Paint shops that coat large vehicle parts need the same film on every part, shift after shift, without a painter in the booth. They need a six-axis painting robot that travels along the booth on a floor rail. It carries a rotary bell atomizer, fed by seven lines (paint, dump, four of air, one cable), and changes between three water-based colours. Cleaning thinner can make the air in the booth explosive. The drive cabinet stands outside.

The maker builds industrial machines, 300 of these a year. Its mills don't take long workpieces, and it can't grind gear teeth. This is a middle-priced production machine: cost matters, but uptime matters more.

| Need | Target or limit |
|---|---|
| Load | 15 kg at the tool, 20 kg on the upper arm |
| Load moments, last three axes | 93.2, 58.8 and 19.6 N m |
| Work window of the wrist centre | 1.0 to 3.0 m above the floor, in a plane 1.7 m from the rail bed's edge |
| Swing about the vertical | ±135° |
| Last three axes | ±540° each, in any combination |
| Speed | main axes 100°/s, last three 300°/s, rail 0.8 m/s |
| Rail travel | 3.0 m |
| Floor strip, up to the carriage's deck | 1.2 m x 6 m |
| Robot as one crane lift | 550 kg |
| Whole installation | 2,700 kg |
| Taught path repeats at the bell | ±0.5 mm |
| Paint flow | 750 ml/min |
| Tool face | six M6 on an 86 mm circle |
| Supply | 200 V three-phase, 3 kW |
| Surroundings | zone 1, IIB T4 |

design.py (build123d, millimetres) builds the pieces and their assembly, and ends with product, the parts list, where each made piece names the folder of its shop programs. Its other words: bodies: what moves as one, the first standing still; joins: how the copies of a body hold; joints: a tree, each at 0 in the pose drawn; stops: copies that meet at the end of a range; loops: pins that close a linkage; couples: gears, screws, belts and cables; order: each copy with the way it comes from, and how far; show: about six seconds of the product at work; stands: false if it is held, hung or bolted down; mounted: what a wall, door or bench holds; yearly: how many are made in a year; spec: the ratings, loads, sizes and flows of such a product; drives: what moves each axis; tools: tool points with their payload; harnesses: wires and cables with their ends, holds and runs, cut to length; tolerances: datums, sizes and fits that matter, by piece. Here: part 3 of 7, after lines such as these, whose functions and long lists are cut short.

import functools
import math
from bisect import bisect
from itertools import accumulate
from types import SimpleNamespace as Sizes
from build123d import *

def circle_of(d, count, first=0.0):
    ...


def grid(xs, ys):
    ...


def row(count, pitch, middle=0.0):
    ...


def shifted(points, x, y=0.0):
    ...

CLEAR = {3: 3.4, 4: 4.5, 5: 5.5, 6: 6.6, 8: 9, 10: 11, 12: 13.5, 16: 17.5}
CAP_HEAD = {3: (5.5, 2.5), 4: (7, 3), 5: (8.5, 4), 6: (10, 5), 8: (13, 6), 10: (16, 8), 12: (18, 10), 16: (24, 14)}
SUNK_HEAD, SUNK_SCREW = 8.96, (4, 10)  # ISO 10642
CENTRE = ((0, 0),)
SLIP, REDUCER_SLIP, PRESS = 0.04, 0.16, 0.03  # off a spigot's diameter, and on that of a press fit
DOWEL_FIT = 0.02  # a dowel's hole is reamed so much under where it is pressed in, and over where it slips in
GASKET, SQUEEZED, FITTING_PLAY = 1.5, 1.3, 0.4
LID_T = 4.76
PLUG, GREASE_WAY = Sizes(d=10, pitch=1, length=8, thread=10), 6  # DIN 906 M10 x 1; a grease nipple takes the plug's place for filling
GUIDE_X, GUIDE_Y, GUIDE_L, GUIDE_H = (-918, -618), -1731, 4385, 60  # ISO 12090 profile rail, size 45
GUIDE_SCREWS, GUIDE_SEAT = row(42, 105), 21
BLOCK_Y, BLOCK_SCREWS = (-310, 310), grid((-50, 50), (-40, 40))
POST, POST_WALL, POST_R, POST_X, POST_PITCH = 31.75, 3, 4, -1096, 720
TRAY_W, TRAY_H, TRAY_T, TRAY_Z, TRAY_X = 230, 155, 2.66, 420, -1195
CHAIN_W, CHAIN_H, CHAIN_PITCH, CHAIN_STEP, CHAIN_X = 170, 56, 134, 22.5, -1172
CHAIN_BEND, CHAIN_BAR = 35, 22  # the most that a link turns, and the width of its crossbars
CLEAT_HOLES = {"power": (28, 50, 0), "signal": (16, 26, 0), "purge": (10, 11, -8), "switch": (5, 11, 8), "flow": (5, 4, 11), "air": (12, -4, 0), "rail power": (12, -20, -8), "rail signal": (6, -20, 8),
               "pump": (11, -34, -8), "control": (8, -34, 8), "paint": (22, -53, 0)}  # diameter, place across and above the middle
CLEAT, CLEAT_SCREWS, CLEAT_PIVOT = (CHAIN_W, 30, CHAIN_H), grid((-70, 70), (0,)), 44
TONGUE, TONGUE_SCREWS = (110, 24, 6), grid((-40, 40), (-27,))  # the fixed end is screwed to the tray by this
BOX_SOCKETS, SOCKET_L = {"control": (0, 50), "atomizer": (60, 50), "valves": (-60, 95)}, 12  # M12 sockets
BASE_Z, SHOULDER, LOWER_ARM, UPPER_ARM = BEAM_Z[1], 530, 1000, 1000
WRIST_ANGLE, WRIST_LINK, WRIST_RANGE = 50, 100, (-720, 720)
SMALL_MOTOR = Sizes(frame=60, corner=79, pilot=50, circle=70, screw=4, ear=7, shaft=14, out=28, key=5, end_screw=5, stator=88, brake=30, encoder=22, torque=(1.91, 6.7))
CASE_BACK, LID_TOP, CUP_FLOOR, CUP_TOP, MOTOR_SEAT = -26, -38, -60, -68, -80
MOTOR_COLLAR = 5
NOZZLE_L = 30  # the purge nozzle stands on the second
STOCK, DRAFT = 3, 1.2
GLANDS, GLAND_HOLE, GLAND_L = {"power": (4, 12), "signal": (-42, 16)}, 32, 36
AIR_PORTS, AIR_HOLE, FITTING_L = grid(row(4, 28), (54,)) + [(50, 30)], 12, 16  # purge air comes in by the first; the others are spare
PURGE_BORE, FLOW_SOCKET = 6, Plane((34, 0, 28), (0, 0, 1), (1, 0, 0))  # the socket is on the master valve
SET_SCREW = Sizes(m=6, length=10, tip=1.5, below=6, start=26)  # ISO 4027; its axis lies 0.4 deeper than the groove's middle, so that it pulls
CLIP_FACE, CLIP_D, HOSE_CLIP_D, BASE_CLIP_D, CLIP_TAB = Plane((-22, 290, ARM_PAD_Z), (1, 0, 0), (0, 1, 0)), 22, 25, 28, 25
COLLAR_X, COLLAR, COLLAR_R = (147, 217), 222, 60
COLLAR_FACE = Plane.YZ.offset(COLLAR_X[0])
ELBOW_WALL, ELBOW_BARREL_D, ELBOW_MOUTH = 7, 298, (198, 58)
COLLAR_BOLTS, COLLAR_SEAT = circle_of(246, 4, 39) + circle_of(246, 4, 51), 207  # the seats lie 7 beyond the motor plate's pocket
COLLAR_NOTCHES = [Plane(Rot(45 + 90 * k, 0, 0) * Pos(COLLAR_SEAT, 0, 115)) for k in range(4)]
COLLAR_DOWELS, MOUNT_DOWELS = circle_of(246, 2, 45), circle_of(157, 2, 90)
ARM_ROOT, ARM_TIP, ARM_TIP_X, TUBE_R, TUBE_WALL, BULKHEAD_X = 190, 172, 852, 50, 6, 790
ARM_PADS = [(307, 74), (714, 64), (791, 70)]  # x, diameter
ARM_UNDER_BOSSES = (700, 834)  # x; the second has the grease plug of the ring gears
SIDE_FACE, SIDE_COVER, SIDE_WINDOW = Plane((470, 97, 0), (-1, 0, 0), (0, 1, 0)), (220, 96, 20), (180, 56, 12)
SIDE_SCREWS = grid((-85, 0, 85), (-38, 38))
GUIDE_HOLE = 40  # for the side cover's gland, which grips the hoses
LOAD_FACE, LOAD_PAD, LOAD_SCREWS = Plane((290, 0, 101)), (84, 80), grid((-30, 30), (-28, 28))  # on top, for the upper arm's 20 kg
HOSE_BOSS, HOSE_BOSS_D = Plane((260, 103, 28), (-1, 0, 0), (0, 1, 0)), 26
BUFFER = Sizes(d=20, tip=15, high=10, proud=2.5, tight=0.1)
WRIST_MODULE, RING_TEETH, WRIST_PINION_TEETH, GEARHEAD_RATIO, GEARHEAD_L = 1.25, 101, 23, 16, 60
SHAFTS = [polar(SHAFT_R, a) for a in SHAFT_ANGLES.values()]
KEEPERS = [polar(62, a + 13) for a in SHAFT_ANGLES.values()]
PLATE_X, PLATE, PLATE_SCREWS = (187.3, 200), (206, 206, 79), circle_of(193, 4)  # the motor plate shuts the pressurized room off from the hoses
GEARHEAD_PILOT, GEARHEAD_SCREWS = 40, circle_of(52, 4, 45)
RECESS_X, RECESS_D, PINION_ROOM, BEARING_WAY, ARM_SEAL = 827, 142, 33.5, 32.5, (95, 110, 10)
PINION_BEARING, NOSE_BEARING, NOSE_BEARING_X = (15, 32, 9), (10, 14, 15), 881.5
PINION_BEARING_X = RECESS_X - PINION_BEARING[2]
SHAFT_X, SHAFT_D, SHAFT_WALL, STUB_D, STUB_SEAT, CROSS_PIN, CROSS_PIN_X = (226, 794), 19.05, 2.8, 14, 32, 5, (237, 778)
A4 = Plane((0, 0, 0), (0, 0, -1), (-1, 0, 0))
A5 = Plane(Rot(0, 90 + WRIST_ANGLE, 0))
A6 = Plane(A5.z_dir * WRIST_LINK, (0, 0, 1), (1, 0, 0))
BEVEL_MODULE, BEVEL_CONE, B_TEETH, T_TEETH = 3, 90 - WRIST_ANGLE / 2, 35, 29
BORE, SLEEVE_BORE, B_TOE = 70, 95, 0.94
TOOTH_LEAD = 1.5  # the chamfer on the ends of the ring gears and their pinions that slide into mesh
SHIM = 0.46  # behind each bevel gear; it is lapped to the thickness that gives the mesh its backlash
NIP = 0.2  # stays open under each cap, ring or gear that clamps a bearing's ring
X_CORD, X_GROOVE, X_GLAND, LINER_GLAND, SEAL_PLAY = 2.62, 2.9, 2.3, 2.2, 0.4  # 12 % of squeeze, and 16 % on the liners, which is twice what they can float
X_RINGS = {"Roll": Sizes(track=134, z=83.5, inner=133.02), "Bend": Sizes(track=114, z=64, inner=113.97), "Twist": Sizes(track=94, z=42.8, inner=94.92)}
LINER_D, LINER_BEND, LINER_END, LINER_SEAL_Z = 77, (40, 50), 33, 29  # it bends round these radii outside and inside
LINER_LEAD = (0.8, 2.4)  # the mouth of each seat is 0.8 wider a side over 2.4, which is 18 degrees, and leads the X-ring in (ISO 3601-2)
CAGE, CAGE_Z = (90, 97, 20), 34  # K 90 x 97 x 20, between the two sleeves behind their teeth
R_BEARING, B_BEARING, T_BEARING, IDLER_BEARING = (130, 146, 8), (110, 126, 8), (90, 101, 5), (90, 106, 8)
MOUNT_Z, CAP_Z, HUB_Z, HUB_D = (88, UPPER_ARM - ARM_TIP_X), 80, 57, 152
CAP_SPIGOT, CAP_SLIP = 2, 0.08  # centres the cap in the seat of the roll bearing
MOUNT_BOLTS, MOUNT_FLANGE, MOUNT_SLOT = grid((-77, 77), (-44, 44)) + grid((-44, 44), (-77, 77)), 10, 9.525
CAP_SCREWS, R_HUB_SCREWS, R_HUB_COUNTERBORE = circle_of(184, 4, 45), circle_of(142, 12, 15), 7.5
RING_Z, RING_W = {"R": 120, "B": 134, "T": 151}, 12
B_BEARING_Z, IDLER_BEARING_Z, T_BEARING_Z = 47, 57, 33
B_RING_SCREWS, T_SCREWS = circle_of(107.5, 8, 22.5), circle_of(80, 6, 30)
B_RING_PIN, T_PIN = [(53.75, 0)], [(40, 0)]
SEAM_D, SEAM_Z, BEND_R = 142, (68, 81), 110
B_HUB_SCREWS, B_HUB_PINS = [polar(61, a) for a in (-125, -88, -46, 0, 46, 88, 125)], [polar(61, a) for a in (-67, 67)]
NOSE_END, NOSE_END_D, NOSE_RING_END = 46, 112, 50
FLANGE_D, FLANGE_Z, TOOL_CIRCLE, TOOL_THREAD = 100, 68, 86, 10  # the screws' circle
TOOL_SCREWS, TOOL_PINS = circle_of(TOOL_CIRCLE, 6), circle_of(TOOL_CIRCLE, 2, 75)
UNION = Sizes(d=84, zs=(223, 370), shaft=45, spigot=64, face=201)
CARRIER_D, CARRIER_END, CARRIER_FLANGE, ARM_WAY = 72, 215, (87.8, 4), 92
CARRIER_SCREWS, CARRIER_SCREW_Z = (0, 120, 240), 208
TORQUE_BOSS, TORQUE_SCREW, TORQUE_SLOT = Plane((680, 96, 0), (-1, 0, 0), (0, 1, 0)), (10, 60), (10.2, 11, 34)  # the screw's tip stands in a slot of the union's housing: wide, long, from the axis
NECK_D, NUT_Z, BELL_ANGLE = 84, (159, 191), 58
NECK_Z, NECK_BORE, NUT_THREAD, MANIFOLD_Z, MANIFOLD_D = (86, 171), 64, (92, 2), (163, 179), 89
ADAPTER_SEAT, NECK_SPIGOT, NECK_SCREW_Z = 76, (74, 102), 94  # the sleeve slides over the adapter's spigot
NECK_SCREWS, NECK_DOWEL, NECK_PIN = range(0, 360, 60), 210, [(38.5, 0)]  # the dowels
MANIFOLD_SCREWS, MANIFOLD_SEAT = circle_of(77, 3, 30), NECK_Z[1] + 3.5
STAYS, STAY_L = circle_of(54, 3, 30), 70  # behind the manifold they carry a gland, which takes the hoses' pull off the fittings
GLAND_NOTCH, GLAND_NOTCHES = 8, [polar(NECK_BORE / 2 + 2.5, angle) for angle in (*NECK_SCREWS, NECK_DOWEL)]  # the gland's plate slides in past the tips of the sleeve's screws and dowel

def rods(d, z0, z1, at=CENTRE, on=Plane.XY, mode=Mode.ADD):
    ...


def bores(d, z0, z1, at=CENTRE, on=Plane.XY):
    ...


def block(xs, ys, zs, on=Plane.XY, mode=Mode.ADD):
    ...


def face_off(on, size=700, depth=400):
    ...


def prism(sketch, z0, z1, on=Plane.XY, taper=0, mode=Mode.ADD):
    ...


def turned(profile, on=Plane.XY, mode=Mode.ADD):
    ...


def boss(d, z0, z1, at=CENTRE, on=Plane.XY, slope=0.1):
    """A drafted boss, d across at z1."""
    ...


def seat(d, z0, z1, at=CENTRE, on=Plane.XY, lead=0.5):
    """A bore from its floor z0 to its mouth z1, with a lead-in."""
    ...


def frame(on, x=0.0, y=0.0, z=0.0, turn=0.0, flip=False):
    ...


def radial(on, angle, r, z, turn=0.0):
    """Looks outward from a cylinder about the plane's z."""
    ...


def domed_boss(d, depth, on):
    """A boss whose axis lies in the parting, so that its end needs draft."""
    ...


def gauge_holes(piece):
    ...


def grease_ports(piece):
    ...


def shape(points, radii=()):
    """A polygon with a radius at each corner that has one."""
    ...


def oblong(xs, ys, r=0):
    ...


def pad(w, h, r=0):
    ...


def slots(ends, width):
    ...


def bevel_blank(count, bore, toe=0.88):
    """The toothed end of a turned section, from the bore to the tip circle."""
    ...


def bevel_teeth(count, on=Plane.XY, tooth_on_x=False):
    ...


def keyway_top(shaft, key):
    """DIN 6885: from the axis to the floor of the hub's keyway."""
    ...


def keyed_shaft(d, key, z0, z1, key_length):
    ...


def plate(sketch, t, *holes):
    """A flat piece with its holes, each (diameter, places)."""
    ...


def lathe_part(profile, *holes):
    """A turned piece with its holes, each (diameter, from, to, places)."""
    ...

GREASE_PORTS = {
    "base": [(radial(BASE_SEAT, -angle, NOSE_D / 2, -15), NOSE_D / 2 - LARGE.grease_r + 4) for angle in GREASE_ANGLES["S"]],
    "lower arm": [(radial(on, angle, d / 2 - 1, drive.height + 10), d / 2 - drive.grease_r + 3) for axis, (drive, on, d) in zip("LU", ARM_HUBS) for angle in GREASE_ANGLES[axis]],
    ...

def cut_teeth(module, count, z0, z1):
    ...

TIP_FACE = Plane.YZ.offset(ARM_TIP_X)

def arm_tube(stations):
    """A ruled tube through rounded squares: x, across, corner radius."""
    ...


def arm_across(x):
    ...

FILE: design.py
def upper_arm_outside():
    with BuildPart() as outside:
        add(arm_tube([(COLLAR_X[0] - STOCK, COLLAR, COLLAR_R), (COLLAR_X[1] - 8, COLLAR - 0.5, COLLAR_R), (COLLAR_X[1] - 2, COLLAR - 10, COLLAR_R - 3),
                      (COLLAR_X[1] + 2, ARM_ROOT + 5, TUBE_R + 2), (COLLAR_X[1] + 12, ARM_ROOT, TUBE_R), (ARM_TIP_X + STOCK, ARM_TIP, TUBE_R)]))
        for x, d in ARM_PADS:
            boss(d, arm_across(x) / 2 - 3, arm_across(x) / 2 + 2, [(x, 0)], Plane.XZ, 0.5)
        for x in ARM_UNDER_BOSSES:
            domed_boss(22, 7, radial(Plane.YZ, 270, arm_across(x) / 2 + 4.5, x, 90))
        prism(pad(SIDE_COVER[0] + 4, SIDE_COVER[1] + 4, SIDE_COVER[2] + 2), -12, STOCK, SIDE_FACE, 5)
        for on in HOSE_BOSS, TORQUE_BOSS:
            boss(HOSE_BOSS_D, -13, STOCK, on=on)
        for side in -1, 1:
            prism(oblong(row(2, LOAD_PAD[0]), (-11, STOCK), 2), 0, side * LOAD_PAD[1] / 2, Plane(LOAD_FACE.location * Plane.XZ.location), DRAFT)
    return outside.part


def upper_arm_room():
    inner = TUBE_R - TUBE_WALL
    with BuildPart() as room:
        add(arm_tube([(COLLAR_X[0] - STOCK - 1, *ELBOW_MOUTH), (PLATE_X[1] - 8, *ELBOW_MOUTH), (PLATE_X[1] - STOCK, ARM_ROOT - 2 * TUBE_WALL, inner),
                      (BULKHEAD_X, arm_across(BULKHEAD_X) - 2 * TUBE_WALL, inner)]))
        rods(ARM_WAY, BULKHEAD_X - 1, ARM_TIP_X, on=Plane.YZ)
        rods(RECESS_D - 2 * STOCK, RECESS_X + STOCK, ARM_TIP_X + STOCK + 1, on=Plane.YZ)
        prism(pad(*SIDE_WINDOW), -20, STOCK + 1, SIDE_FACE)
    return room.part

def make_upper_arm():
    with BuildPart() as arm:
        add(upper_arm_outside())
        add(upper_arm_room(), mode=Mode.SUBTRACT)
        face_off(frame(COLLAR_FACE, flip=True))
        face_off(TIP_FACE)
        prism(pad(*PLATE), COLLAR_X[0], PLATE_X[1], Plane.YZ, mode=Mode.SUBTRACT)
        bores(5, PLATE_X[1], PLATE_X[1] + 10, PLATE_SCREWS, Plane.YZ)
        bores(CLEAR[8], COLLAR_X[0], COLLAR_SEAT, COLLAR_BOLTS, Plane.YZ)
        for on in COLLAR_NOTCHES:
            block((0, 40), (-70, 70), (0, 30), on, Mode.SUBTRACT)
        bores(6 - DOWEL_FIT, 0, 10, COLLAR_DOWELS, COLLAR_FACE)
        bores(6 - DOWEL_FIT, -10, 0, MOUNT_DOWELS, TIP_FACE)
        bores(RECESS_D, RECESS_X, ARM_TIP_X, on=Plane.YZ)
        seat(ARM_SEAL[1], RECESS_X - ARM_SEAL[2], RECESS_X, on=Plane.YZ)
        bores(BEARING_WAY, RECESS_X, ARM_TIP_X, SHAFTS, Plane.YZ)
        bores(PINION_BEARING[1], PINION_BEARING_X, RECESS_X, SHAFTS, Plane.YZ)
        bores(25, BULKHEAD_X, RECESS_X, SHAFTS, Plane.YZ)
        bores(5, RECESS_X - 11, RECESS_X, KEEPERS, Plane.YZ)
        bores(5, -12, 0, MOUNT_BOLTS, TIP_FACE)
        block((-120, 120), (-60, 60), (0, STOCK + 1), SIDE_FACE, Mode.SUBTRACT)
        bores(5, -16, 0, SIDE_SCREWS, SIDE_FACE)
        face_off(LOAD_FACE, LOAD_PAD[0] / 2 + 1, STOCK + 1)
        bores(6, -15, 0, LOAD_SCREWS, LOAD_FACE)
        for on, m in (HOSE_BOSS, 6), (TORQUE_BOSS, TORQUE_SCREW[0]):
            face_off(on, HOSE_BOSS_D, STOCK + 1)
            bores(m, -18, 0, on=on)
        grease_ports("upper arm")
    return arm.part


def make_side_cover():
    return plate(pad(*SIDE_COVER), LID_T, (CLEAR[5], SIDE_SCREWS), (GUIDE_HOLE + FITTING_PLAY, CENTRE))


# Wrist drives
PLATE_HOLES = PLATE_SCREWS + [p for shaft in SHAFTS for p in shifted(circle_of(2 * math.hypot(*GEARHEAD_SCREWS[0]), 4), *shaft)]


def make_motor_plate():
    t = PLATE_X[1] - PLATE_X[0]
    with BuildPart() as part:
        prism(pad(PLATE[0] - 0.2, PLATE[1] - 0.2, PLATE[2]), 0, t)
        bores(GEARHEAD_PILOT, 0, t, SHAFTS)
        bores(CLEAR[5], 0, t, PLATE_HOLES)
    return part.part


def cross_hole(z):
    bores(CROSS_PIN, -20, 20, [(0, z)], Plane.XZ)


COUPLING = [(STUB_D + 0.02, PLATE_X[1] + 2, 0.5), (24, PLATE_X[1] + 2, 0.5), (24, SHAFT_X[0] + 20, 0.5), (SHAFT_D + 0.15, SHAFT_X[0] + 20, 0.5), (SHAFT_D + 0.15, SHAFT_X[0]), (STUB_D + 0.02, SHAFT_X[0])]


def make_coupling():
    with BuildPart() as coupling:
        turned(COUPLING)
        block((0, keyway_top(STUB_D, 5)), (-2.5, 2.5), (PLATE_X[1], SHAFT_X[0]), mode=Mode.SUBTRACT)
        cross_hole(CROSS_PIN_X[0])
    return coupling.part


def make_drive_shaft():
    with BuildPart() as shaft:
        rods(SHAFT_D, *SHAFT_X)
        bores(SHAFT_D - 2 * SHAFT_WALL, *SHAFT_X)
        bores(STUB_D, SHAFT_X[1] - STUB_SEAT, SHAFT_X[1])
        for z in CROSS_PIN_X:
            cross_hole(z)
    return shaft.part


def pinion_teeth_x(axis):
    return UPPER_ARM - RING_Z[axis] - RING_W - 0.5, UPPER_ARM - RING_Z[axis] + 0.5


def wrist_pinion_section(axis):
    (x0, x1), tip, d = pinion_teeth_x(axis), WRIST_MODULE * (WRIST_PINION_TEETH + 2), PINION_BEARING[0] + 0.012
    nose, end = NOSE_BEARING_X - 0.5, NOSE_BEARING_X + NOSE_BEARING[2] - 0.5
    return [(0, SHAFT_X[1] - 30), (STUB_D - 0.02, SHAFT_X[1] - 30, 1), (STUB_D - 0.02, SHAFT_X[1]), (14.8, SHAFT_X[1] + 1), (14.8, PINION_BEARING_X - 1), (d, PINION_BEARING_X), (d, RECESS_X), (18, RECESS_X),
            (18, x0), (tip, x0), (tip, x1, TOOTH_LEAD), (18, x1), (18, nose), (NOSE_BEARING[0], nose), (NOSE_BEARING[0], end, 1), (0, end)]


def wrist_pinion(axis):
    with BuildPart() as pinion:
        turned(wrist_pinion_section(axis))
        cut_teeth(WRIST_MODULE, WRIST_PINION_TEETH, *pinion_teeth_x(axis))
        cross_hole(CROSS_PIN_X[1])
    return pinion.part


def make_roll_pinion():
    return wrist_pinion("R")


def make_bend_pinion():
    return wrist_pinion("B")


def make_twist_pinion():
    return wrist_pinion("T")


def ring_section(inner, outer, z0, z1, edge=0.3):
    return [(inner, z0, edge), (outer, z0, edge), (outer, z1, edge), (inner, z1, edge)]


def needle_bearing(d, outer, b):
    return lathe_part(ring_section(d + 0.03, outer, 0, b))


# Wrist: the mount and its cap stand on the upper arm's tip
MOUNT_L, MOUNT_FLOOR = MOUNT_Z[1] - MOUNT_Z[0] + CAP_SPIGOT - NIP, MOUNT_Z[1] - MOUNT_Z[0] - R_BEARING[2]
MOUNT_WEB, MOUNT_WEB_D = (NOSE_BEARING_X - ARM_TIP_X, NOSE_BEARING_X - ARM_TIP_X + NOSE_BEARING[2]), 130  # carries the needle bearings
MOUNT_SLOTS = [[(1.25 * x, y) if abs(x) > abs(y) else (x, 1.25 * y), (x, y)] for x, y in MOUNT_BOLTS]


def mount_outline():
    """The arm's section with a slot for each screw."""
    return pad(ARM_TIP, ARM_TIP, TUBE_R) - slots(MOUNT_SLOTS, MOUNT_SLOT)


def make_wrist_mount():
    with BuildPart() as mount:
        prism(pad(ARM_TIP, ARM_TIP, TUBE_R), 0, MOUNT_FLANGE)
        prism(mount_outline(), MOUNT_FLANGE, MOUNT_L)
        bores(RECESS_D, 0, MOUNT_WEB[0])
        bores(MOUNT_WEB_D, *MOUNT_WEB)
        bores(R_BEARING[1] - 5, MOUNT_WEB[1], MOUNT_L)
        seat(R_BEARING[1] + SLIP, MOUNT_FLOOR, MOUNT_L)
        bores(PINION_ROOM, 0, MOUNT_WEB[0], SHAFTS)
        seat(NOSE_BEARING[1] - PRESS, *MOUNT_WEB[::-1], SHAFTS)
        bores(CLEAR[5], 0, MOUNT_FLANGE, MOUNT_BOLTS)
        bores(6 + DOWEL_FIT, 0, 10, MOUNT_DOWELS)
        bores(4, MOUNT_L - 12, MOUNT_L, CAP_SCREWS)
        gauge_holes("mount")
    return mount.part


def seal_groove(d, floor, z, way=1):
    z0, z1 = row(2, way * X_GROOVE, z)
    return [(d, z0), (floor, z0), (floor, z1), (d, z1)]


def sealed_bore(name, z0, z1, z=None):
    """The corners of a bore round a seal's track, from its mouth z0 down to z1, with the X-ring's groove."""
    ring = X_RINGS[name]
    d = ring.track + SEAL_PLAY
    return [(d, z0, 0.4), *seal_groove(d, ring.track + 2 * X_GLAND, z or ring.z, -1), (d, z1)]


R_TRACK, B_TRACK, T_TRACK = (ring.track for ring in X_RINGS.values())
MOUNT_CAP_T = MOUNT_Z[0] - CAP_Z
MOUNT_CAP = [*sealed_bore("Roll", MOUNT_CAP_T, 1, MOUNT_Z[0] - X_RINGS["Roll"].z), (R_BEARING[1] - 5, 1), (R_BEARING[1] - 5, 0), (R_BEARING[1] - CAP_SLIP, 0, 0.2),
             (R_BEARING[1] - CAP_SLIP, CAP_SPIGOT), (204, CAP_SPIGOT), (204, MOUNT_CAP_T)]


def make_mount_cap():
    with BuildPart() as cap:
        turned(MOUNT_CAP)
        prism(mount_outline(), 0, MOUNT_CAP_T, mode=Mode.INTERSECT)
        bores(CLEAR[4], 0, MOUNT_CAP_T, CAP_SCREWS)
    return cap.part


# Wrist: turned sections. The shoulders that follow the bearings are the tracks of the X-rings.
B_TIP, T_TIP, RING_TIP = bevel_blank(B_TEETH, 0)[-1][0], bevel_blank(T_TEETH, 0)[-1][0], WRIST_MODULE * (RING_TEETH + 2)
NUT_W, B_SHOULDER, T_SHOULDER = 7, 121, (93.5, 98)  # each shoulder touches one ring of its bearing: the outer one of a bend bearing, the inner and the outer one of a twist bearing
SLEEVE_BEARING_Z = (RING_Z["B"] + 2 - T_BEARING[2], RING_Z["B"] + 2)
B_END, T_END, T_GEAR_END = SLEEVE_BEARING_Z[1] - NIP, SLEEVE_BEARING_Z[1] + 3 - NIP, 46 - NIP
LINER_SEAT, CAGE_ROOM, SEAL_HUB_Z = LINER_D + SEAL_PLAY, (CAGE_Z - 0.2, CAGE_Z + CAGE[2] + 0.2), (RING_Z["T"] + RING_W, UPPER_ARM - RECESS_X + ARM_SEAL[2] - 1.5)
# The toothed end of each twist bevel has the liner's seat, and a toe that is cut back to pass the liner
T_BLANK = [(BORE, LINER_END + 0.5, 0.5), (LINER_SEAT, LINER_END + 0.5), (LINER_SEAT, 18.4 + LINER_LEAD[1]), (LINER_SEAT + 2 * LINER_LEAD[0], 18.4), *bevel_blank(T_TEETH, 0, 0.92)[1:]]
# Each bend bevel takes its bearing over the teeth, against a shim, and a nut in front of it
B_SEAT_END = B_BEARING_Z + B_BEARING[2] + SHIM
B_BLANK = [*bevel_blank(B_TEETH, SLEEVE_BORE, B_TOE), (B_TIP, 39), (B_BEARING[0], 39, 0.8), (B_BEARING[0], B_SEAT_END)]
# The roll hub's spigot is ground to the measured ring, which it nips by PRESS
R_HUB = [(B_SHOULDER, HUB_Z - 2 - PRESS), (B_BEARING[1] - SLIP, HUB_Z - 2 - PRESS, 0.4), (B_BEARING[1] - SLIP, HUB_Z), (HUB_D, HUB_Z, 0.8), (HUB_D, CAP_Z - 1, 0.5), (R_TRACK, CAP_Z - 1), (R_TRACK, MOUNT_Z[0], 0.6),
         (R_BEARING[0], MOUNT_Z[0]), (R_BEARING[0], 102.5, 0.8), (122.5, 102.5), (122.5, RING_Z["R"]), (RING_TIP, RING_Z["R"]), (RING_TIP, RING_Z["R"] + RING_W, TOOTH_LEAD), (115.5, RING_Z["R"] + RING_W, 0.5),
         (115.5, 66), (B_SHOULDER, 66)]
B_SLEEVE = [*B_BLANK, (B_TRACK - 2 * SLIP, B_SEAT_END, 0.3), (B_TRACK - 2 * SLIP, B_END, 0.4), (T_BEARING[1], B_END, 0.4), (T_BEARING[1], SLEEVE_BEARING_Z[0]), (T_SHOULDER[1], SLEEVE_BEARING_Z[0]),
            (T_SHOULDER[1], CAGE_ROOM[1] + 3), (CAGE[1], CAGE_ROOM[1]), (CAGE[1], CAGE_ROOM[0]), (SLEEVE_BORE, CAGE_ROOM[0])]
B_RING = [(T_SHOULDER[1], SLEEVE_BEARING_Z[1]), (B_TRACK, SLEEVE_BEARING_Z[1]), (B_TRACK, RING_Z["B"], 0.4), (RING_TIP, RING_Z["B"]), (RING_TIP, RING_Z["B"] + RING_W, TOOTH_LEAD),
          (T_SHOULDER[1], RING_Z["B"] + RING_W, 0.5)]
T_SLEEVE = [*T_BLANK, (T_TIP, CAGE_ROOM[0] - 1), (CAGE[0], CAGE_ROOM[0]), (CAGE[0], CAGE_ROOM[1]), (T_SHOULDER[0], CAGE_ROOM[1], 0.5), (T_SHOULDER[0], SLEEVE_BEARING_Z[0] - SHIM), (90, SLEEVE_BEARING_Z[0] - SHIM),
            (90, T_END, 0.5), (BORE, T_END, 0.5)]
T_RING = [(BORE, T_END + NIP), (90 + 2 * SLIP, T_END + NIP), (90 + 2 * SLIP, SLEEVE_BEARING_Z[1], 0.3), (T_SHOULDER[0], SLEEVE_BEARING_Z[1]), (T_SHOULDER[0], RING_Z["T"]), (RING_TIP, RING_Z["T"]),
          (RING_TIP, SEAL_HUB_Z[0], TOOTH_LEAD), (ARM_SEAL[0], SEAL_HUB_Z[0]), (ARM_SEAL[0], SEAL_HUB_Z[1], 1.5), (88, SEAL_HUB_Z[1], 0.5), (88, SEAL_HUB_Z[0]), (BORE, SEAL_HUB_Z[0], 1)]
CARRIER_SEAT = SEAL_HUB_Z[0] + CARRIER_FLANGE[1]
CARRIER = [(UNION.spigot, SEAL_HUB_Z[0], 1.5), (CARRIER_FLANGE[0], SEAL_HUB_Z[0], 0.5), (CARRIER_FLANGE[0], CARRIER_SEAT, 0.3), (CARRIER_D, CARRIER_SEAT), (CARRIER_D, CARRIER_END, 0.3), (UNION.spigot, CARRIER_END, 0.5)]
CARRIER_SEATS = [radial(Plane.XY, angle, CARRIER_D / 2, CARRIER_SCREW_Z) for angle in CARRIER_SCREWS]
IDLER_Z, SEAM_THREAD, NOSE_THREAD = (IDLER_BEARING_Z, IDLER_BEARING_Z + IDLER_BEARING[2]), 132, 105
B_HUB = [*B_BLANK, (B_TRACK, B_SEAT_END, 0.3), (B_TRACK, SEAM_Z[1] - 5), (SEAM_THREAD - 1, SEAM_Z[1] - 5, 0.5), (SEAM_THREAD - 1, SEAM_Z[1], 0.5), (IDLER_BEARING[1], SEAM_Z[1], 0.5),
         (IDLER_BEARING[1], IDLER_Z[1] + 1.2), (109, IDLER_Z[1] + 1.2), (109, IDLER_Z[1] - 0.1), (IDLER_BEARING[1], IDLER_Z[1] - 0.1), (IDLER_BEARING[1], IDLER_Z[0] - SHIM), (101, IDLER_Z[0] - SHIM), (101, 53), (SLEEVE_BORE, 53)]
# Two shims take up the play between the idler's bearing and its snap rings
IDLER = [*T_BLANK, (T_TIP, 51), (90, 52), (90, IDLER_Z[0] - 1.2), (87, IDLER_Z[0] - 1.2), (87, IDLER_Z[0] + 0.1), (90, IDLER_Z[0] + 0.1), (90, IDLER_Z[1] + SHIM), (94.5, IDLER_Z[1] + SHIM), (94.5, 69, 0.5), (T_TIP, 69),
         *[(d, WRIST_LINK - z, *edge) for d, z, *edge in T_BLANK[::-1]]]
IDLER_FRONT = Plane((0, 0, WRIST_LINK), (-1, 0, 0), (0, 0, -1))
SEAM_RING = [(B_SHOULDER, 55), (B_BEARING[1] - 0.5, 55), (B_BEARING[1] - 0.5, 59), (SEAM_THREAD, 59, 0.8), (SEAM_THREAD, SEAM_Z[0] - 2), (SEAM_THREAD - 2, SEAM_Z[0] - 2), (SEAM_THREAD - 2, SEAM_Z[0] + NIP),
             (SEAM_D, SEAM_Z[0] + NIP, 0.8), (SEAM_D, SEAM_Z[1] - 1, 0.8), (SEAM_THREAD, SEAM_Z[1] - 1), (SEAM_THREAD, 71.4), *sealed_bore("Bend", 71.4, 56), (B_SHOULDER, 56)]
T_GEAR = [*T_BLANK, (T_TIP, 28.5), (T_SHOULDER[0], 28.5, 0.5), (T_SHOULDER[0], T_BEARING_Z - SHIM), (90, T_BEARING_Z - SHIM), (90, T_GEAR_END, 0.5), (BORE, T_GEAR_END, 0.5)]
T_FACE = T_BEARING_Z + T_BEARING[2]
NOSE_RING = [(T_SHOULDER[1], T_FACE), (T_BEARING[1] - 0.5, T_FACE), (T_BEARING[1] - 0.5, T_FACE + 2.5), (NOSE_THREAD, T_FACE + 2.5, 0.6), (NOSE_THREAD, NOSE_END - 0.75), (NOSE_THREAD - 1.5, NOSE_END),
             (NOSE_THREAD - 1.5, NOSE_RING_END, 0.3), *sealed_bore("Twist", NOSE_RING_END, T_FACE + 1), (T_SHOULDER[1], T_FACE + 1)]


def ribbed(*zs):
    """Grooves round the bright end of the wrist."""
    return [corner for z in zs for corner in ((FLANGE_D, z), (FLANGE_D - 2, z), (FLANGE_D - 2, z + 1.8), (FLANGE_D, z + 1.8))]


TOOL_FLANGE = [(BORE, 46), (90 + 3 * SLIP, 46), (90 + 3 * SLIP, T_FACE, 0.3), (T_TRACK, T_FACE, 0.6), (T_TRACK, NOSE_RING_END + 1), (FLANGE_D, NOSE_RING_END + 1, 0.5), *ribbed(56.5), (FLANGE_D, FLANGE_Z, 0.8),
               (BORE, FLANGE_Z, 0.3)]
ROLL_NUT, BEND_NUT = ([(d, 0, 0.3), (d + 5, 0), (d + 5, 1), (d + 10, 1), (d + 10, NUT_W, 0.5), (d, NUT_W, 0.3)] for d, *_ in (R_BEARING, B_BEARING))
ADAPTER = [(NECK_BORE, FLANGE_Z, 1.5), (FLANGE_D, FLANGE_Z, 0.8), *ribbed(73.5), (FLANGE_D, NECK_Z[0], 0.8), (NECK_SPIGOT[0] - 2 * SLIP, NECK_Z[0]), (NECK_SPIGOT[0] - 2 * SLIP, NECK_SPIGOT[1], 0.8),
           (NECK_BORE, NECK_SPIGOT[1], 0.5)]
NECK = [(NECK_SPIGOT[0], NECK_Z[0], 0.5), (NECK_D, NECK_Z[0], 0.5), (NECK_D, NUT_Z[0]), (NUT_THREAD[0], NUT_Z[0], 1.2), (NUT_THREAD[0], NECK_Z[1], 1.2), (NECK_BORE, NECK_Z[1], 0.5), (NECK_BORE, NECK_SPIGOT[1] + 0.5),
        (NECK_SPIGOT[0], NECK_SPIGOT[1] + 0.5)]
NECK_SEATS, NECK_DOWEL_SEAT = [radial(Plane.XY, angle, NECK_D / 2, NECK_SCREW_Z) for angle in NECK_SCREWS], radial(Plane.XY, NECK_DOWEL, NECK_D / 2, NECK_SCREW_Z)
SPANNER_HOLES = {"roll": circle_of(R_BEARING[0] + 5, 4), "bend": circle_of(B_BEARING[0] + 5, 4), "nose": circle_of(99, 4)}
SEAM_SPANNER = [frame(Plane(Rot(0, 0, a) * Plane.YZ.location), 0, SEAM_Z[0] + 7, SEAM_D / 2) for a in (0, 180)]


def make_roll_hub():
    with BuildPart() as hub:
        turned(R_HUB)
        cut_teeth(WRIST_MODULE, RING_TEETH, RING_Z["R"], RING_Z["R"] + RING_W)
        bores(CLEAR[4], HUB_Z, CAP_Z - 1, R_HUB_SCREWS)
        bores(R_HUB_COUNTERBORE, HUB_Z + 12, CAP_Z - 1, R_HUB_SCREWS)
        gauge_holes("roll hub")
    return hub.part


def make_bend_sleeve():
    with BuildPart() as sleeve:
        turned(B_SLEEVE)
        bevel_teeth(B_TEETH)
        bores(3, B_END - 8, B_END, B_RING_SCREWS)
        bores(3 - DOWEL_FIT, B_END - 8, B_END, B_RING_PIN)
    return sleeve.part


def make_bend_ring_gear():
    with BuildPart() as gear:
        turned(B_RING)
        cut_teeth(WRIST_MODULE, RING_TEETH, RING_Z["B"], RING_Z["B"] + RING_W)
        bores(CLEAR[3], RING_Z["B"], RING_Z["B"] + RING_W, B_RING_SCREWS)
        bores(3 + DOWEL_FIT, RING_Z["B"], RING_Z["B"] + RING_W, B_RING_PIN)
    return gear.part


def make_twist_sleeve():
    with BuildPart() as sleeve:
        turned(T_SLEEVE)
        bevel_teeth(T_TEETH)
        bores(4, T_END - 8, T_END, T_SCREWS)
        bores(4 - DOWEL_FIT, T_END - 8, T_END, T_PIN)
    return sleeve.part


def make_twist_ring_gear():
    with BuildPart() as gear:
        turned(T_RING)
        cut_teeth(WRIST_MODULE, RING_TEETH, RING_Z["T"], RING_Z["T"] + RING_W)
        bores(CLEAR[4], T_END, RING_Z["T"] + RING_W, T_SCREWS)
        bores(4 + DOWEL_FIT, T_END, T_END + NIP + 5, T_PIN)
    return gear.part


def make_bend_hub():
    with BuildPart() as hub:
        turned(B_HUB)
        bevel_teeth(B_TEETH, tooth_on_x=True)
        bores(CLEAR[4], SEAM_Z[1] - 5, SEAM_Z[1], B_HUB_SCREWS)
        bores(4 + DOWEL_FIT, SEAM_Z[1] - 5, SEAM_Z[1], B_HUB_PINS)
    return hub.part


def make_idler_gear():
    with BuildPart() as idler:
        turned(IDLER)
        for on in Plane.XY, IDLER_FRONT:
            bevel_teeth(T_TEETH, on, tooth_on_x=True)
    return idler.part


def make_twist_gear():
    with BuildPart() as gear:
        turned(T_GEAR)
        bevel_teeth(T_TEETH)
        bores(4, T_GEAR_END - 8, T_GEAR_END, T_SCREWS)
        bores(4 - DOWEL_FIT, T_GEAR_END - 8, T_GEAR_END, T_PIN)
    return gear.part


def make_tool_flange():
    with BuildPart() as flange:
        turned(TOOL_FLANGE)
        bores(CLEAR[4], 46, FLANGE_Z, T_SCREWS)
        bores(8, FLANGE_Z - 8, FLANGE_Z, T_SCREWS)
        bores(4 + DOWEL_FIT, 46, 51, T_PIN)
        bores(6, FLANGE_Z - TOOL_THREAD, FLANGE_Z, TOOL_SCREWS)
        bores(5 + DOWEL_FIT, FLANGE_Z - 10, FLANGE_Z, TOOL_PINS)
        gauge_holes("tool flange")
    return flange.part


def shim(inner, outer):
    with BuildPart() as ring:
        rods(outer, 0, SHIM)
        bores(inner, 0, SHIM)
    return ring.part


def make_bend_shim():
    return shim(B_BEARING[0] + 0.8, B_TRACK)


def make_twist_shim():
    return shim(T_BEARING[0] + 0.8, T_SHOULDER[0] + 0.3)


def make_idler_shim():
    return shim(101, 105.2)


def bend_axis(radius):
    """Of a bend from axis 4 into axis 5."""
    return Axis((-radius * math.tan(math.radians(WRIST_ANGLE / 2)), 0, -radius), (0, 1, 0))


def make_wrist_liner():
    """Bridges a twist mesh: it keeps the hoses off the teeth, and the grease out of the hose way. The ground bores of the two gears turn on its legs, and their angle keeps it from turning with them."""
    with BuildPart() as liner:
        for d, radius, mode in zip((LINER_D, BORE), LINER_BEND, (Mode.ADD, Mode.SUBTRACT)):
            leg = -bend_axis(radius).position.X
            revolve(Face(hoop(A4.offset(leg), d)), bend_axis(radius), WRIST_ANGLE, mode=mode)
            for on in A4, A5:
                rods(d, leg, LINER_END, on=on, mode=mode)
        for on in A4, A5:
            turned(seal_groove(LINER_D + 1, LINER_SEAT - 2 * LINER_GLAND, LINER_SEAL_Z), on, Mode.SUBTRACT)
    return liner.part


def make_seam_ring():
    with BuildPart() as ring:
        turned(SEAM_RING)
        for on in SEAM_SPANNER:
            bores(4, -3, 1, on=on)
    return ring.part


def make_nose_ring():
    return lathe_part(NOSE_RING, (2, NOSE_RING_END - 3, NOSE_RING_END, SPANNER_HOLES["nose"]))


def make_roll_nut():
    return lathe_part(ROLL_NUT, (2.5, NUT_W - 3, NUT_W, SPANNER_HOLES["roll"]))


def make_bend_nut():
    return lathe_part(BEND_NUT, (2.5, NUT_W - 3, NUT_W, SPANNER_HOLES["bend"]))


def countersinks(seats):
    for on in seats:
        turned([(0, -7), (CLEAR[4], -7), (CLEAR[4], (CLEAR[4] - SUNK_HEAD) / 2), (SUNK_HEAD, 0), (0, 0)], on, Mode.SUBTRACT)


def make_union_carrier():
    with BuildPart() as carrier:
        turned(CARRIER)
        bores(CLEAR[4], SEAL_HUB_Z[0], CARRIER_SEAT, T_SCREWS)
        countersinks(CARRIER_SEATS)
    return carrier.part


def make_atomizer_adapter():
    with BuildPart() as adapter:
        turned(ADAPTER)
        bores(CLEAR[6], FLANGE_Z, ADAPTER_SEAT, TOOL_SCREWS)
        bores(11, ADAPTER_SEAT, NECK_Z[0], TOOL_SCREWS)
        bores(5 - DOWEL_FIT, FLANGE_Z, FLANGE_Z + 6, TOOL_PINS)
        for on in NECK_SEATS:
            bores(4, -11, 0, on=on)
        bores(4 - DOWEL_FIT, -12, 0, on=NECK_DOWEL_SEAT)
    return adapter.part


def make_atomizer_sleeve():
    """Dowelled at both ends, so that the bell keeps its way about axis 6."""
    front = NECK_Z[1]
    with BuildPart() as sleeve:
        turned(NECK)
        countersinks(NECK_SEATS)
        bores(4 + DOWEL_FIT, -7, 1, on=NECK_DOWEL_SEAT)
        bores(4, front - 11, front, MANIFOLD_SCREWS)
        bores(4 - DOWEL_FIT, front - 9, front, NECK_PIN)
    return sleeve.part


def make_gland_plate():
    with BuildPart() as disc:
        rods(NECK_BORE - FITTING_PLAY, 0, TRAY_T)
        bores(GLAND_NOTCH, 0, TRAY_T, GLAND_NOTCHES)
        bores(GLAND_HOLE + FITTING_PLAY, 0, TRAY_T)
        bores(CLEAR[4], 0, TRAY_T, STAYS)
    return disc.part


# Wrist: the two cast sections
def hoop(on, d):
    return Wire.make_circle(d / 2, Plane(on.origin, Vector(0, 1, 0).cross(on.z_dir), on.z_dir))


def roll_bend(d0, d1, past):
    """A tube that bends from axis 4 into axis 5 and tapers on the way."""
    leg = BEND_R * math.tan(math.radians(WRIST_ANGLE / 2))
    planes = [Plane(Pos(-leg, 0, -BEND_R) * Rot(0, WRIST_ANGLE * k / 6, 0) * Pos(0, 0, BEND_R) * Plane.YZ.location) for k in range(1, 7)]
    planes = [Plane.YZ.offset(-HUB_Z - past), *planes, A5.offset(SEAM_Z[0] + past)]
    return Solid.make_loft([hoop(on, d0 + (d1 - d0) * min(k / 6.5, 1)) for k, on in enumerate(planes)])


def roll_housing_outside():
    with BuildPart() as outside:
        add(roll_bend(HUB_D, SEAM_D, STOCK))
        boss(20, -6, 0, on=GREASE_PORTS["roll housing"][0][0], slope=0.4)
    return outside.part


def roll_housing_room():
    with BuildPart() as room:
        add(roll_bend(HUB_D - 16, SEAM_D - 12, 0))
        for on in A4, A5:
            face_off(on.offset(38))
        for on, end in (A4, HUB_Z), (A5, SEAM_Z[0]):
            rods(B_SHOULDER - 2 * STOCK, 36, end + STOCK + 1, on=on)
    return room.part


ROLL_SEAT = [(0, 34), (B_SHOULDER, 34), (B_SHOULDER, B_BEARING_Z), (B_BEARING[1], B_BEARING_Z)]
ROLL_REAR_BORE = [*ROLL_SEAT, (B_BEARING[1], HUB_Z, 0.5), (170, HUB_Z), (170, HUB_Z + 10), (0, HUB_Z + 10)]
ROLL_FRONT_BORE = [*ROLL_SEAT, (B_BEARING[1], 56, 0.5), (SEAM_THREAD - 1, 56), (SEAM_THREAD - 1, 58), (SEAM_THREAD, 58.3), (SEAM_THREAD, SEAM_Z[0], 0.3), (160, SEAM_Z[0]), (160, SEAM_Z[0] + 10), (0, SEAM_Z[0] + 10)]


def make_roll_housing():
    with BuildPart() as housing:
        add(roll_housing_outside())
        add(roll_housing_room(), mode=Mode.SUBTRACT)
        turned(ROLL_REAR_BORE, A4, Mode.SUBTRACT)
        turned(ROLL_FRONT_BORE, A5, Mode.SUBTRACT)
        bores(4, HUB_Z - 10, HUB_Z, R_HUB_SCREWS, A4)
        grease_ports("roll housing")
        gauge_holes("roll housing")
    return housing.part


def bend_housing_outside():
    middle = Plane((80, 0, -72), z_dir=Plane(Rot(0, 90 + 28, 0)).z_dir)
    with BuildPart() as outside:
        add(Solid.make_loft([hoop(A5.offset(SEAM_Z[1] - 2), SEAM_D + 1), hoop(middle, 126), hoop(A6.offset(NOSE_END + 2), NOSE_END_D)]))
    return outside.part


def bend_housing_room():
    with BuildPart() as room:
        with Locations(A6):
            Sphere(42)
        rods(82, SEAM_Z[1] - 3, WRIST_LINK, on=A5)
        rods(82, 0, NOSE_END + 3, on=A6)
    return room.part


BEND_REAR_BORE = (98, SEAM_Z[1] + 8)
BEND_FRONT_BORE = [(0, 14), (94, 14), (94, 24), (T_SHOULDER[1], 24), (T_SHOULDER[1], T_BEARING_Z), (T_BEARING[1], T_BEARING_Z), (T_BEARING[1], T_FACE + 0.5, 0.4), (NOSE_THREAD - 1, T_FACE + 0.5),
                   (NOSE_THREAD - 1, T_FACE + 2), (NOSE_THREAD, T_FACE + 2.3), (NOSE_THREAD, NOSE_END, 0.3), (140, NOSE_END), (140, NOSE_END + 10), (0, NOSE_END + 10)]


def make_bend_housing():
    with BuildPart() as housing:
        add(bend_housing_outside())
        add(bend_housing_room(), mode=Mode.SUBTRACT)
        face_off(frame(A5, z=SEAM_Z[1], flip=True))
        bores(BEND_REAR_BORE[0], SEAM_Z[1], BEND_REAR_BORE[1], on=A5)
        turned(BEND_FRONT_BORE, A6, Mode.SUBTRACT)
        bores(4, SEAM_Z[1], SEAM_Z[1] + 8, B_HUB_SCREWS, A5)
        bores(4 - DOWEL_FIT, SEAM_Z[1], SEAM_Z[1] + 8, B_HUB_PINS, A5)
        grease_ports("bend housing")
        gauge_holes("bend housing")
    return housing.part


# Bought standard parts
@functools.cache
def cap_screw(m, length):
    head, key = CAP_HEAD[m]
    with BuildPart() as screw:
        rods(m, -length, 0)
        rods(head, 0, m)
        with BuildSketch(Plane.XY.offset(m)):
            RegularPolygon(key / 2, 6, major_radius=False)
        extrude(amount=-m / 2, mode=Mode.SUBTRACT)
    return screw.part


def make_sunk_screw():
    m, length = SUNK_SCREW
    with BuildPart() as screw:
        turned([(0, -length), (m, -length), (m, (m - SUNK_HEAD) / 2), (SUNK_HEAD, 0), (0, 0)])
        hexagon(2.5, -1.5, 0, Mode.SUBTRACT)
    return screw.part

def make_set_screw():
    m, length, tip = SET_SCREW.m, SET_SCREW.length, SET_SCREW.tip
    with BuildPart() as screw:
        turned([(0, 0), (tip, 0), (m, (m - tip) / 2), (m, length, 0.5), (0, length)])
        hexagon(3, length - 3.5, length, Mode.SUBTRACT)
    return screw.part


def pin(d, z0, z1):
    return lathe_part([(0, z0), (d, z0, d / 12), (d, z1, d / 12), (0, z1)])


def spring_pin(length):
    """ISO 8752, as it sits in its hole, with the slot in the line of the load."""
    with BuildPart() as part:
        turned([(CROSS_PIN - 2, -length / 2), (CROSS_PIN, -length / 2, 0.5), (CROSS_PIN, length / 2, 0.5), (CROSS_PIN - 2, length / 2)])
        block((0, CROSS_PIN), (-0.3, 0.3), (-length, length), mode=Mode.SUBTRACT)
    return part.part


def hexagon(across, z0, z1, mode=Mode.ADD):
    prism(shape(circle_of(across / math.cos(math.pi / 6), 6)), z0, z1, mode=mode)


def make_nut():
    with BuildPart() as nut:
        hexagon(10, 0, 5.2)
        bores(6, 0, 5.2)
    return nut.part


def make_door_screw():
    return lathe_part([(0, -9.5), (3.9, -9.5, 1.2), (3.9, 0), (7.5, 0), (7.5, 2.8, 1), (0, 2.8)])


def washer(inner, outer, t):
    return lathe_part(ring_section(inner, outer, 0, t, 0.1))


KEEPER_WASHER, LOCK_WASHER = (5.3, 15, 1.2), (6.4, 11, 0.7)


def standoff(m, across, length, tapped):
    with BuildPart() as part:
        hexagon(across, 0, length)
        rods(m, -1.5 * m, 0)
        bores(m, length - tapped, length)
    return part.part


def bearing_ring(size, inner):
    d, outer, b = size
    pitch, h = (d + outer) / 2, (outer - d) / 2
    race = [(pitch, 0.2 * b), (pitch + 0.5 * h, b / 2), (pitch, 0.8 * b)]
    if inner:
        return lathe_part([(d, 0, 0.3), (pitch - 0.3 * h, 0), (pitch - 0.3 * h, 0.2 * b), *race, (pitch - 0.3 * h, 0.8 * b), (pitch - 0.3 * h, b), (d, b, 0.3)])
    return lathe_part([(outer, 0, 0.3), (pitch + 0.3 * h, 0), *[(x + 0.08, z) for x, z in race], (pitch + 0.3 * h, b), (outer, b, 0.3)])


def snap_ring(inner, outer, z):
    with BuildPart() as ring:
        turned(ring_section(inner, outer, z, z + 1.2, 0.1))
        block((0, outer), (-8, 8), (z, z + 1.2), mode=Mode.SUBTRACT)
    return ring.part


def x_ring(inner):
    lobe = 0.4 * X_CORD
    with BuildPart() as ring:
        with BuildSketch(Plane.XZ), Locations(((inner + X_CORD) / 2, 0)):
            Rectangle(0.75 * X_CORD, 0.75 * X_CORD)
            with GridLocations(X_CORD - lobe, X_CORD - lobe, 2, 2):
                Circle(lobe / 2)
        revolve(axis=Axis.Z)
    return ring.part


def shaft_x_ring(name):
    return x_ring(X_RINGS[name].track + 2 * (X_GLAND - X_CORD))


def lip_seal(d, bore, b=8):
    """Its open side, toward +Z, faces the grease."""
    outer = bore + 0.2
    return lathe_part([(d + 3, 0), (outer, 0, 0.4), (outer, b, 0.4), (outer - 3, b), (outer - 3, 2), (d + 5, 2), (d + 4.5, b - 0.5), (d + 3, b - 0.5), (d, b - 2), (d + 3, 2)])


def buffer(d, high, stud, length):
    return lathe_part([(0, -length), (stud, -length), (stud, 0), (d, 0), (d, high, high / 10), (0, high)])


def make_buffer():
    return lathe_part([(0, -BUFFER.high), (BUFFER.d + BUFFER.tight, -BUFFER.high, 0.3), (BUFFER.d + BUFFER.tight, 2 - BUFFER.high), (BUFFER.d - 1, 2 - BUFFER.high), (BUFFER.tip, 0, 1), (0, 0)])


def make_grease_plug():
    with BuildPart() as plug:
        turned([(0, -PLUG.length), (PLUG.d, -PLUG.length, 0.6), (PLUG.d, 0), (0, 0)])
        hexagon(5, -4, 0, Mode.SUBTRACT)
    return plug.part


def make_tube_plug():
    bore = POST - 2 * POST_WALL + PRESS
    with BuildPart() as plug:
        prism(pad(bore, bore, POST_R - POST_WALL), -14, 0)
        prism(pad(POST - 0.5, POST - 0.5, POST_R), 0, 3)
    return plug.part


def clip_eye(d):
    return CLIP_TAB, d / 2 + 3.5


def cable_clip(d):
    with BuildPart() as clip:
        block((-8, CLIP_TAB), (-7, 7), (0, 2))
        rods(d + 6, -7, 7, [clip_eye(d)], Plane.XZ)
        bores(d, -7, 7, [clip_eye(d)], Plane.XZ)
        bores(CLEAR[6], 0, 2)
    return clip.part


def bulkhead_fitting(thread, across, body, length, bore, shut=False):
    """Goes through a plate from +Z, into a lock nut or a port behind it."""
    with BuildPart() as fitting:
        hexagon(across, 0, 6)
        turned([(0, -14), (thread, -14, 0.6), (thread, 6), (body, 6), (body, length, body / 8), (0, length)])
        if bore:
            bores(bore, 0 if shut else -14, length)
    return fitting.part


def make_purge_nozzle():
    with BuildPart() as nozzle:
        rods(8, -10, 0)
        hexagon(14, 0, 5)
        rods(13.5, 5, NOZZLE_L)
        bores(PURGE_BORE, 7, NOZZLE_L)
        bores(5, -7, 7, [(0, 11)], Plane.XZ)
    return nozzle.part


def make_master_valve():
    """It opens at 20 mbar. The air that leaves lifts the paddle of a flow switch, and passes a spark arrestor."""
    with BuildPart() as valve:
        add(bulkhead_fitting(AIR_HOLE, 24, 44, 46, 7))
        rods(8, -SOCKET_L - 2, 0, on=FLOW_SOCKET)
    return valve.part


def lock_nut(thread, across):
    with BuildPart() as nut:
        hexagon(across, 0, 5)
        bores(thread, 0, 5)
    return nut.part


# Bought rail parts
def guide_section(play):
    half = [(22.5 + play, -play), (22.5 + play, 17), (16.5 + play, 22), (16.5 + play, 26), (22.5 + play, 30), (22.5 + play, 38 + play)]
    return shape(half + [(-x, z) for x, z in half[::-1]])


def make_guide_rail():
    with BuildPart() as rail:
        prism(guide_section(0), -GUIDE_L / 2, GUIDE_L / 2, Plane.XZ)
        bores(14, 0, GUIDE_SEAT, grid((0,), GUIDE_SCREWS))
        bores(20, GUIDE_SEAT, GUIDE_H, grid((0,), GUIDE_SCREWS))
    return rail.part


def make_guide_block():
    with BuildPart() as carriage:
        block((-43, 43), (-85, 85), (9.5, GUIDE_H - 3))
        block((-60, 60), (-64, 64), (GUIDE_H - 22, GUIDE_H))
        prism(guide_section(0.05), -90, 90, Plane.XZ, mode=Mode.SUBTRACT)
        bores(12, GUIDE_H - 22, GUIDE_H, BLOCK_SCREWS)
    return carriage.part


def chain_cheeks(y0, pivot, z, inner):
    """A pair of side plates from y0 round a pivot: the inner ones carry the pins, the outer ones the holes."""
    for side in (-1, 1):
        on, out = frame(Plane.YZ, pivot, z, flip=side < 0), CHAIN_W / 2
        x = out - 12.2 if inner else out - 6
        rods(CHAIN_H, x, x + 6, on=on)
        block((0, y0 - pivot), (-CHAIN_H / 2, CHAIN_H / 2), (x, x + 6), on)
        if inner:
            rods(16, x, out, on=on)
        else:
            bores(16.1, x, out, on=on)


def make_chain_link():
    web, inside = (CHAIN_H / 2 + 1, CHAIN_PITCH - CHAIN_H / 2 - 1), (12.2 - CHAIN_W / 2, CHAIN_W / 2 - 12.2)
    with BuildPart() as link:
        block((-CHAIN_W / 2, CHAIN_W / 2), web, (-CHAIN_H / 2, CHAIN_H / 2))
        block(inside, web, (6 - CHAIN_H / 2, CHAIN_H / 2 - 6), mode=Mode.SUBTRACT)
        block(inside, (web[0] + CHAIN_BAR, web[1] - CHAIN_BAR), (-CHAIN_H / 2, CHAIN_H / 2), mode=Mode.SUBTRACT)
        chain_cheeks(web[0], 0, 0, inner=False)
        chain_cheeks(web[1], CHAIN_PITCH, 0, inner=True)
    return link.part


def cable_cleat(holes=CLEAT_SCREWS, **cheeks):
    with BuildPart() as cleat:
        prism(pad(*CLEAT[:2]), 0, CLEAT[2])
        if holes:
            bores(CLEAR[6], 0, CLEAT[2], holes)
        for d, x, z in CLEAT_HOLES.values():
            bores(d, -20, 20, [(x, CLEAT[2] / 2 + z)], Plane.XZ)
        if cheeks:
            chain_cheeks(CLEAT[1] / 2, CLEAT_PIVOT, CHAIN_H / 2, **cheeks)
    return cleat.part


def make_fixed_chain_end():
    with BuildPart() as part:
        add(cable_cleat((), inner=True))
        block(row(2, TONGUE[0]), (-CLEAT[1] / 2 - TONGUE[1], -CLEAT[1] / 2), (0, TONGUE[2]))
        bores(CLEAR[6], 0, TONGUE[2], TONGUE_SCREWS)
    return part.part


# Bought servomotors: the flange lies on z = 0, the shaft points to +z
def motor_frame(motor, z0, z1):
    with BuildSketch(mode=Mode.PRIVATE) as outline:
        Rectangle(motor.frame, motor.frame)
        Circle(motor.corner / 2, mode=Mode.INTERSECT)
    prism(outline.sketch, z0, z1)


def motor_shell(motor, z0, z1):
    """The square shell, with its corners cut back for the screws."""
    a = motor.frame / 2
    b = (motor.circle / 2 - CAP_HEAD[motor.screw][0] / 2 - 1) * math.sqrt(2) - a
    prism(shape([(a, -b), (a, b), (b, a), (-b, a), (-a, b), (-a, -b), (-b, -a), (b, -a)]), z0, z1)


def motor_sockets(motor):
    """The mouths of the power and the encoder socket; each plane's z is the way out."""
    if motor is SMALL_MOTOR:
        return [Plane((*p, -motor.stator - motor.brake - motor.encoder - 4), (1, 1, 0), (0, 0, -1)) for p in ((17, 3), (3, 17))]
    return [Plane((0, motor.frame / 2 + 6, z), (1, 0, 0), (0, 1, 0)) for z in (20 - motor.stator, -motor.stator - motor.brake - motor.encoder / 2)]


def motor_stator(motor):
    with BuildPart() as stator:
        motor_frame(motor, -motor.ear, 0)
        motor_shell(motor, -motor.stator, -motor.ear)
        turned([(0, 0), (motor.pilot - SLIP, 0), (motor.pilot - SLIP, 4, 0.5), (0, 4)])
        bores(motor.shaft + 1.06, -motor.stator, -15)
        bores(motor.shaft + 6.06, -15, 4)
        bores(motor.frame / 2 + 1, 14.9 - motor.stator, -14.9)
        bores(CLEAR[motor.screw], -motor.ear, 0, circle_of(motor.circle, 4, 45))
        if motor is not SMALL_MOTOR:
            block((-14, 14), (-11, 11), (-7, 0), motor_sockets(motor)[0])
    return stator.part


def motor_rotor(motor):
    with BuildPart() as rotor:
        keyed_shaft(motor.shaft, motor.key, 0, motor.out, motor.out - 9)
        rods(motor.shaft + 6, -15, MOTOR_COLLAR)
        bores(motor.end_screw, motor.out - 16, motor.out)
        rods(motor.shaft + 1, -motor.stator - motor.brake - 8, -15)
        rods(motor.frame / 2, 15 - motor.stator, -15)  # magnets
        rods(0.6 * motor.frame, -motor.stator - 12, -motor.stator - 6)  # brake disc
        rods(0.4 * motor.frame, -motor.stator - motor.brake - 10, -motor.stator - motor.brake - 8)  # code disc
    return rotor.part


def motor_brake(motor):
    with BuildPart() as brake:
        motor_shell(motor, -motor.stator - motor.brake, -motor.stator)
        bores(motor.shaft + 2, -motor.stator - motor.brake, -motor.stator)
        bores(0.6 * motor.frame + 2, -motor.stator - 12.2, -motor.stator - 5.8)
    return brake.part


def motor_encoder(motor):
    z, d = -motor.stator - motor.brake, 0.8 * motor.frame
    with BuildPart() as encoder:
        turned([(0, z - motor.encoder), (d, z - motor.encoder, 3), (d, z), (d - 8, z), (d - 8, z - 14), (0, z - 14)])
        power, signal = motor_sockets(motor)
        block((-9, 9), (-4, 4), (-8 if motor is SMALL_MOTOR else -0.1 * motor.frame - 9, 0), signal)
        if motor is SMALL_MOTOR:
            block((-7, 7), (-6, 6), (-8, 0), power)
    return encoder.part


# Bought cycloidal reducers
def reducer_case(drive):
    rim, lip = drive.carrier - REDUCER_SLIP + 0.12, drive.height - 16
    return lathe_part([(rim, CASE_BACK + 4), (drive.carrier + 4, CASE_BACK + 4), (drive.carrier + 4, CASE_BACK), (drive.spigot - REDUCER_SLIP, CASE_BACK, 1), (drive.spigot - REDUCER_SLIP, 0), (drive.flange, 0),
                       (drive.flange, drive.flange_t, 1), (drive.lip, drive.flange_t), (drive.lip, lip, 2), (rim, lip), (rim, 20.05), (rim + 8, 20.05), (rim + 8, -6.05), (rim, -6.05)],
                      (CLEAR[drive.bolt], 0, drive.flange_t, drive.bolts), (6, CASE_BACK, CASE_BACK + 15, drive.lid_screws))
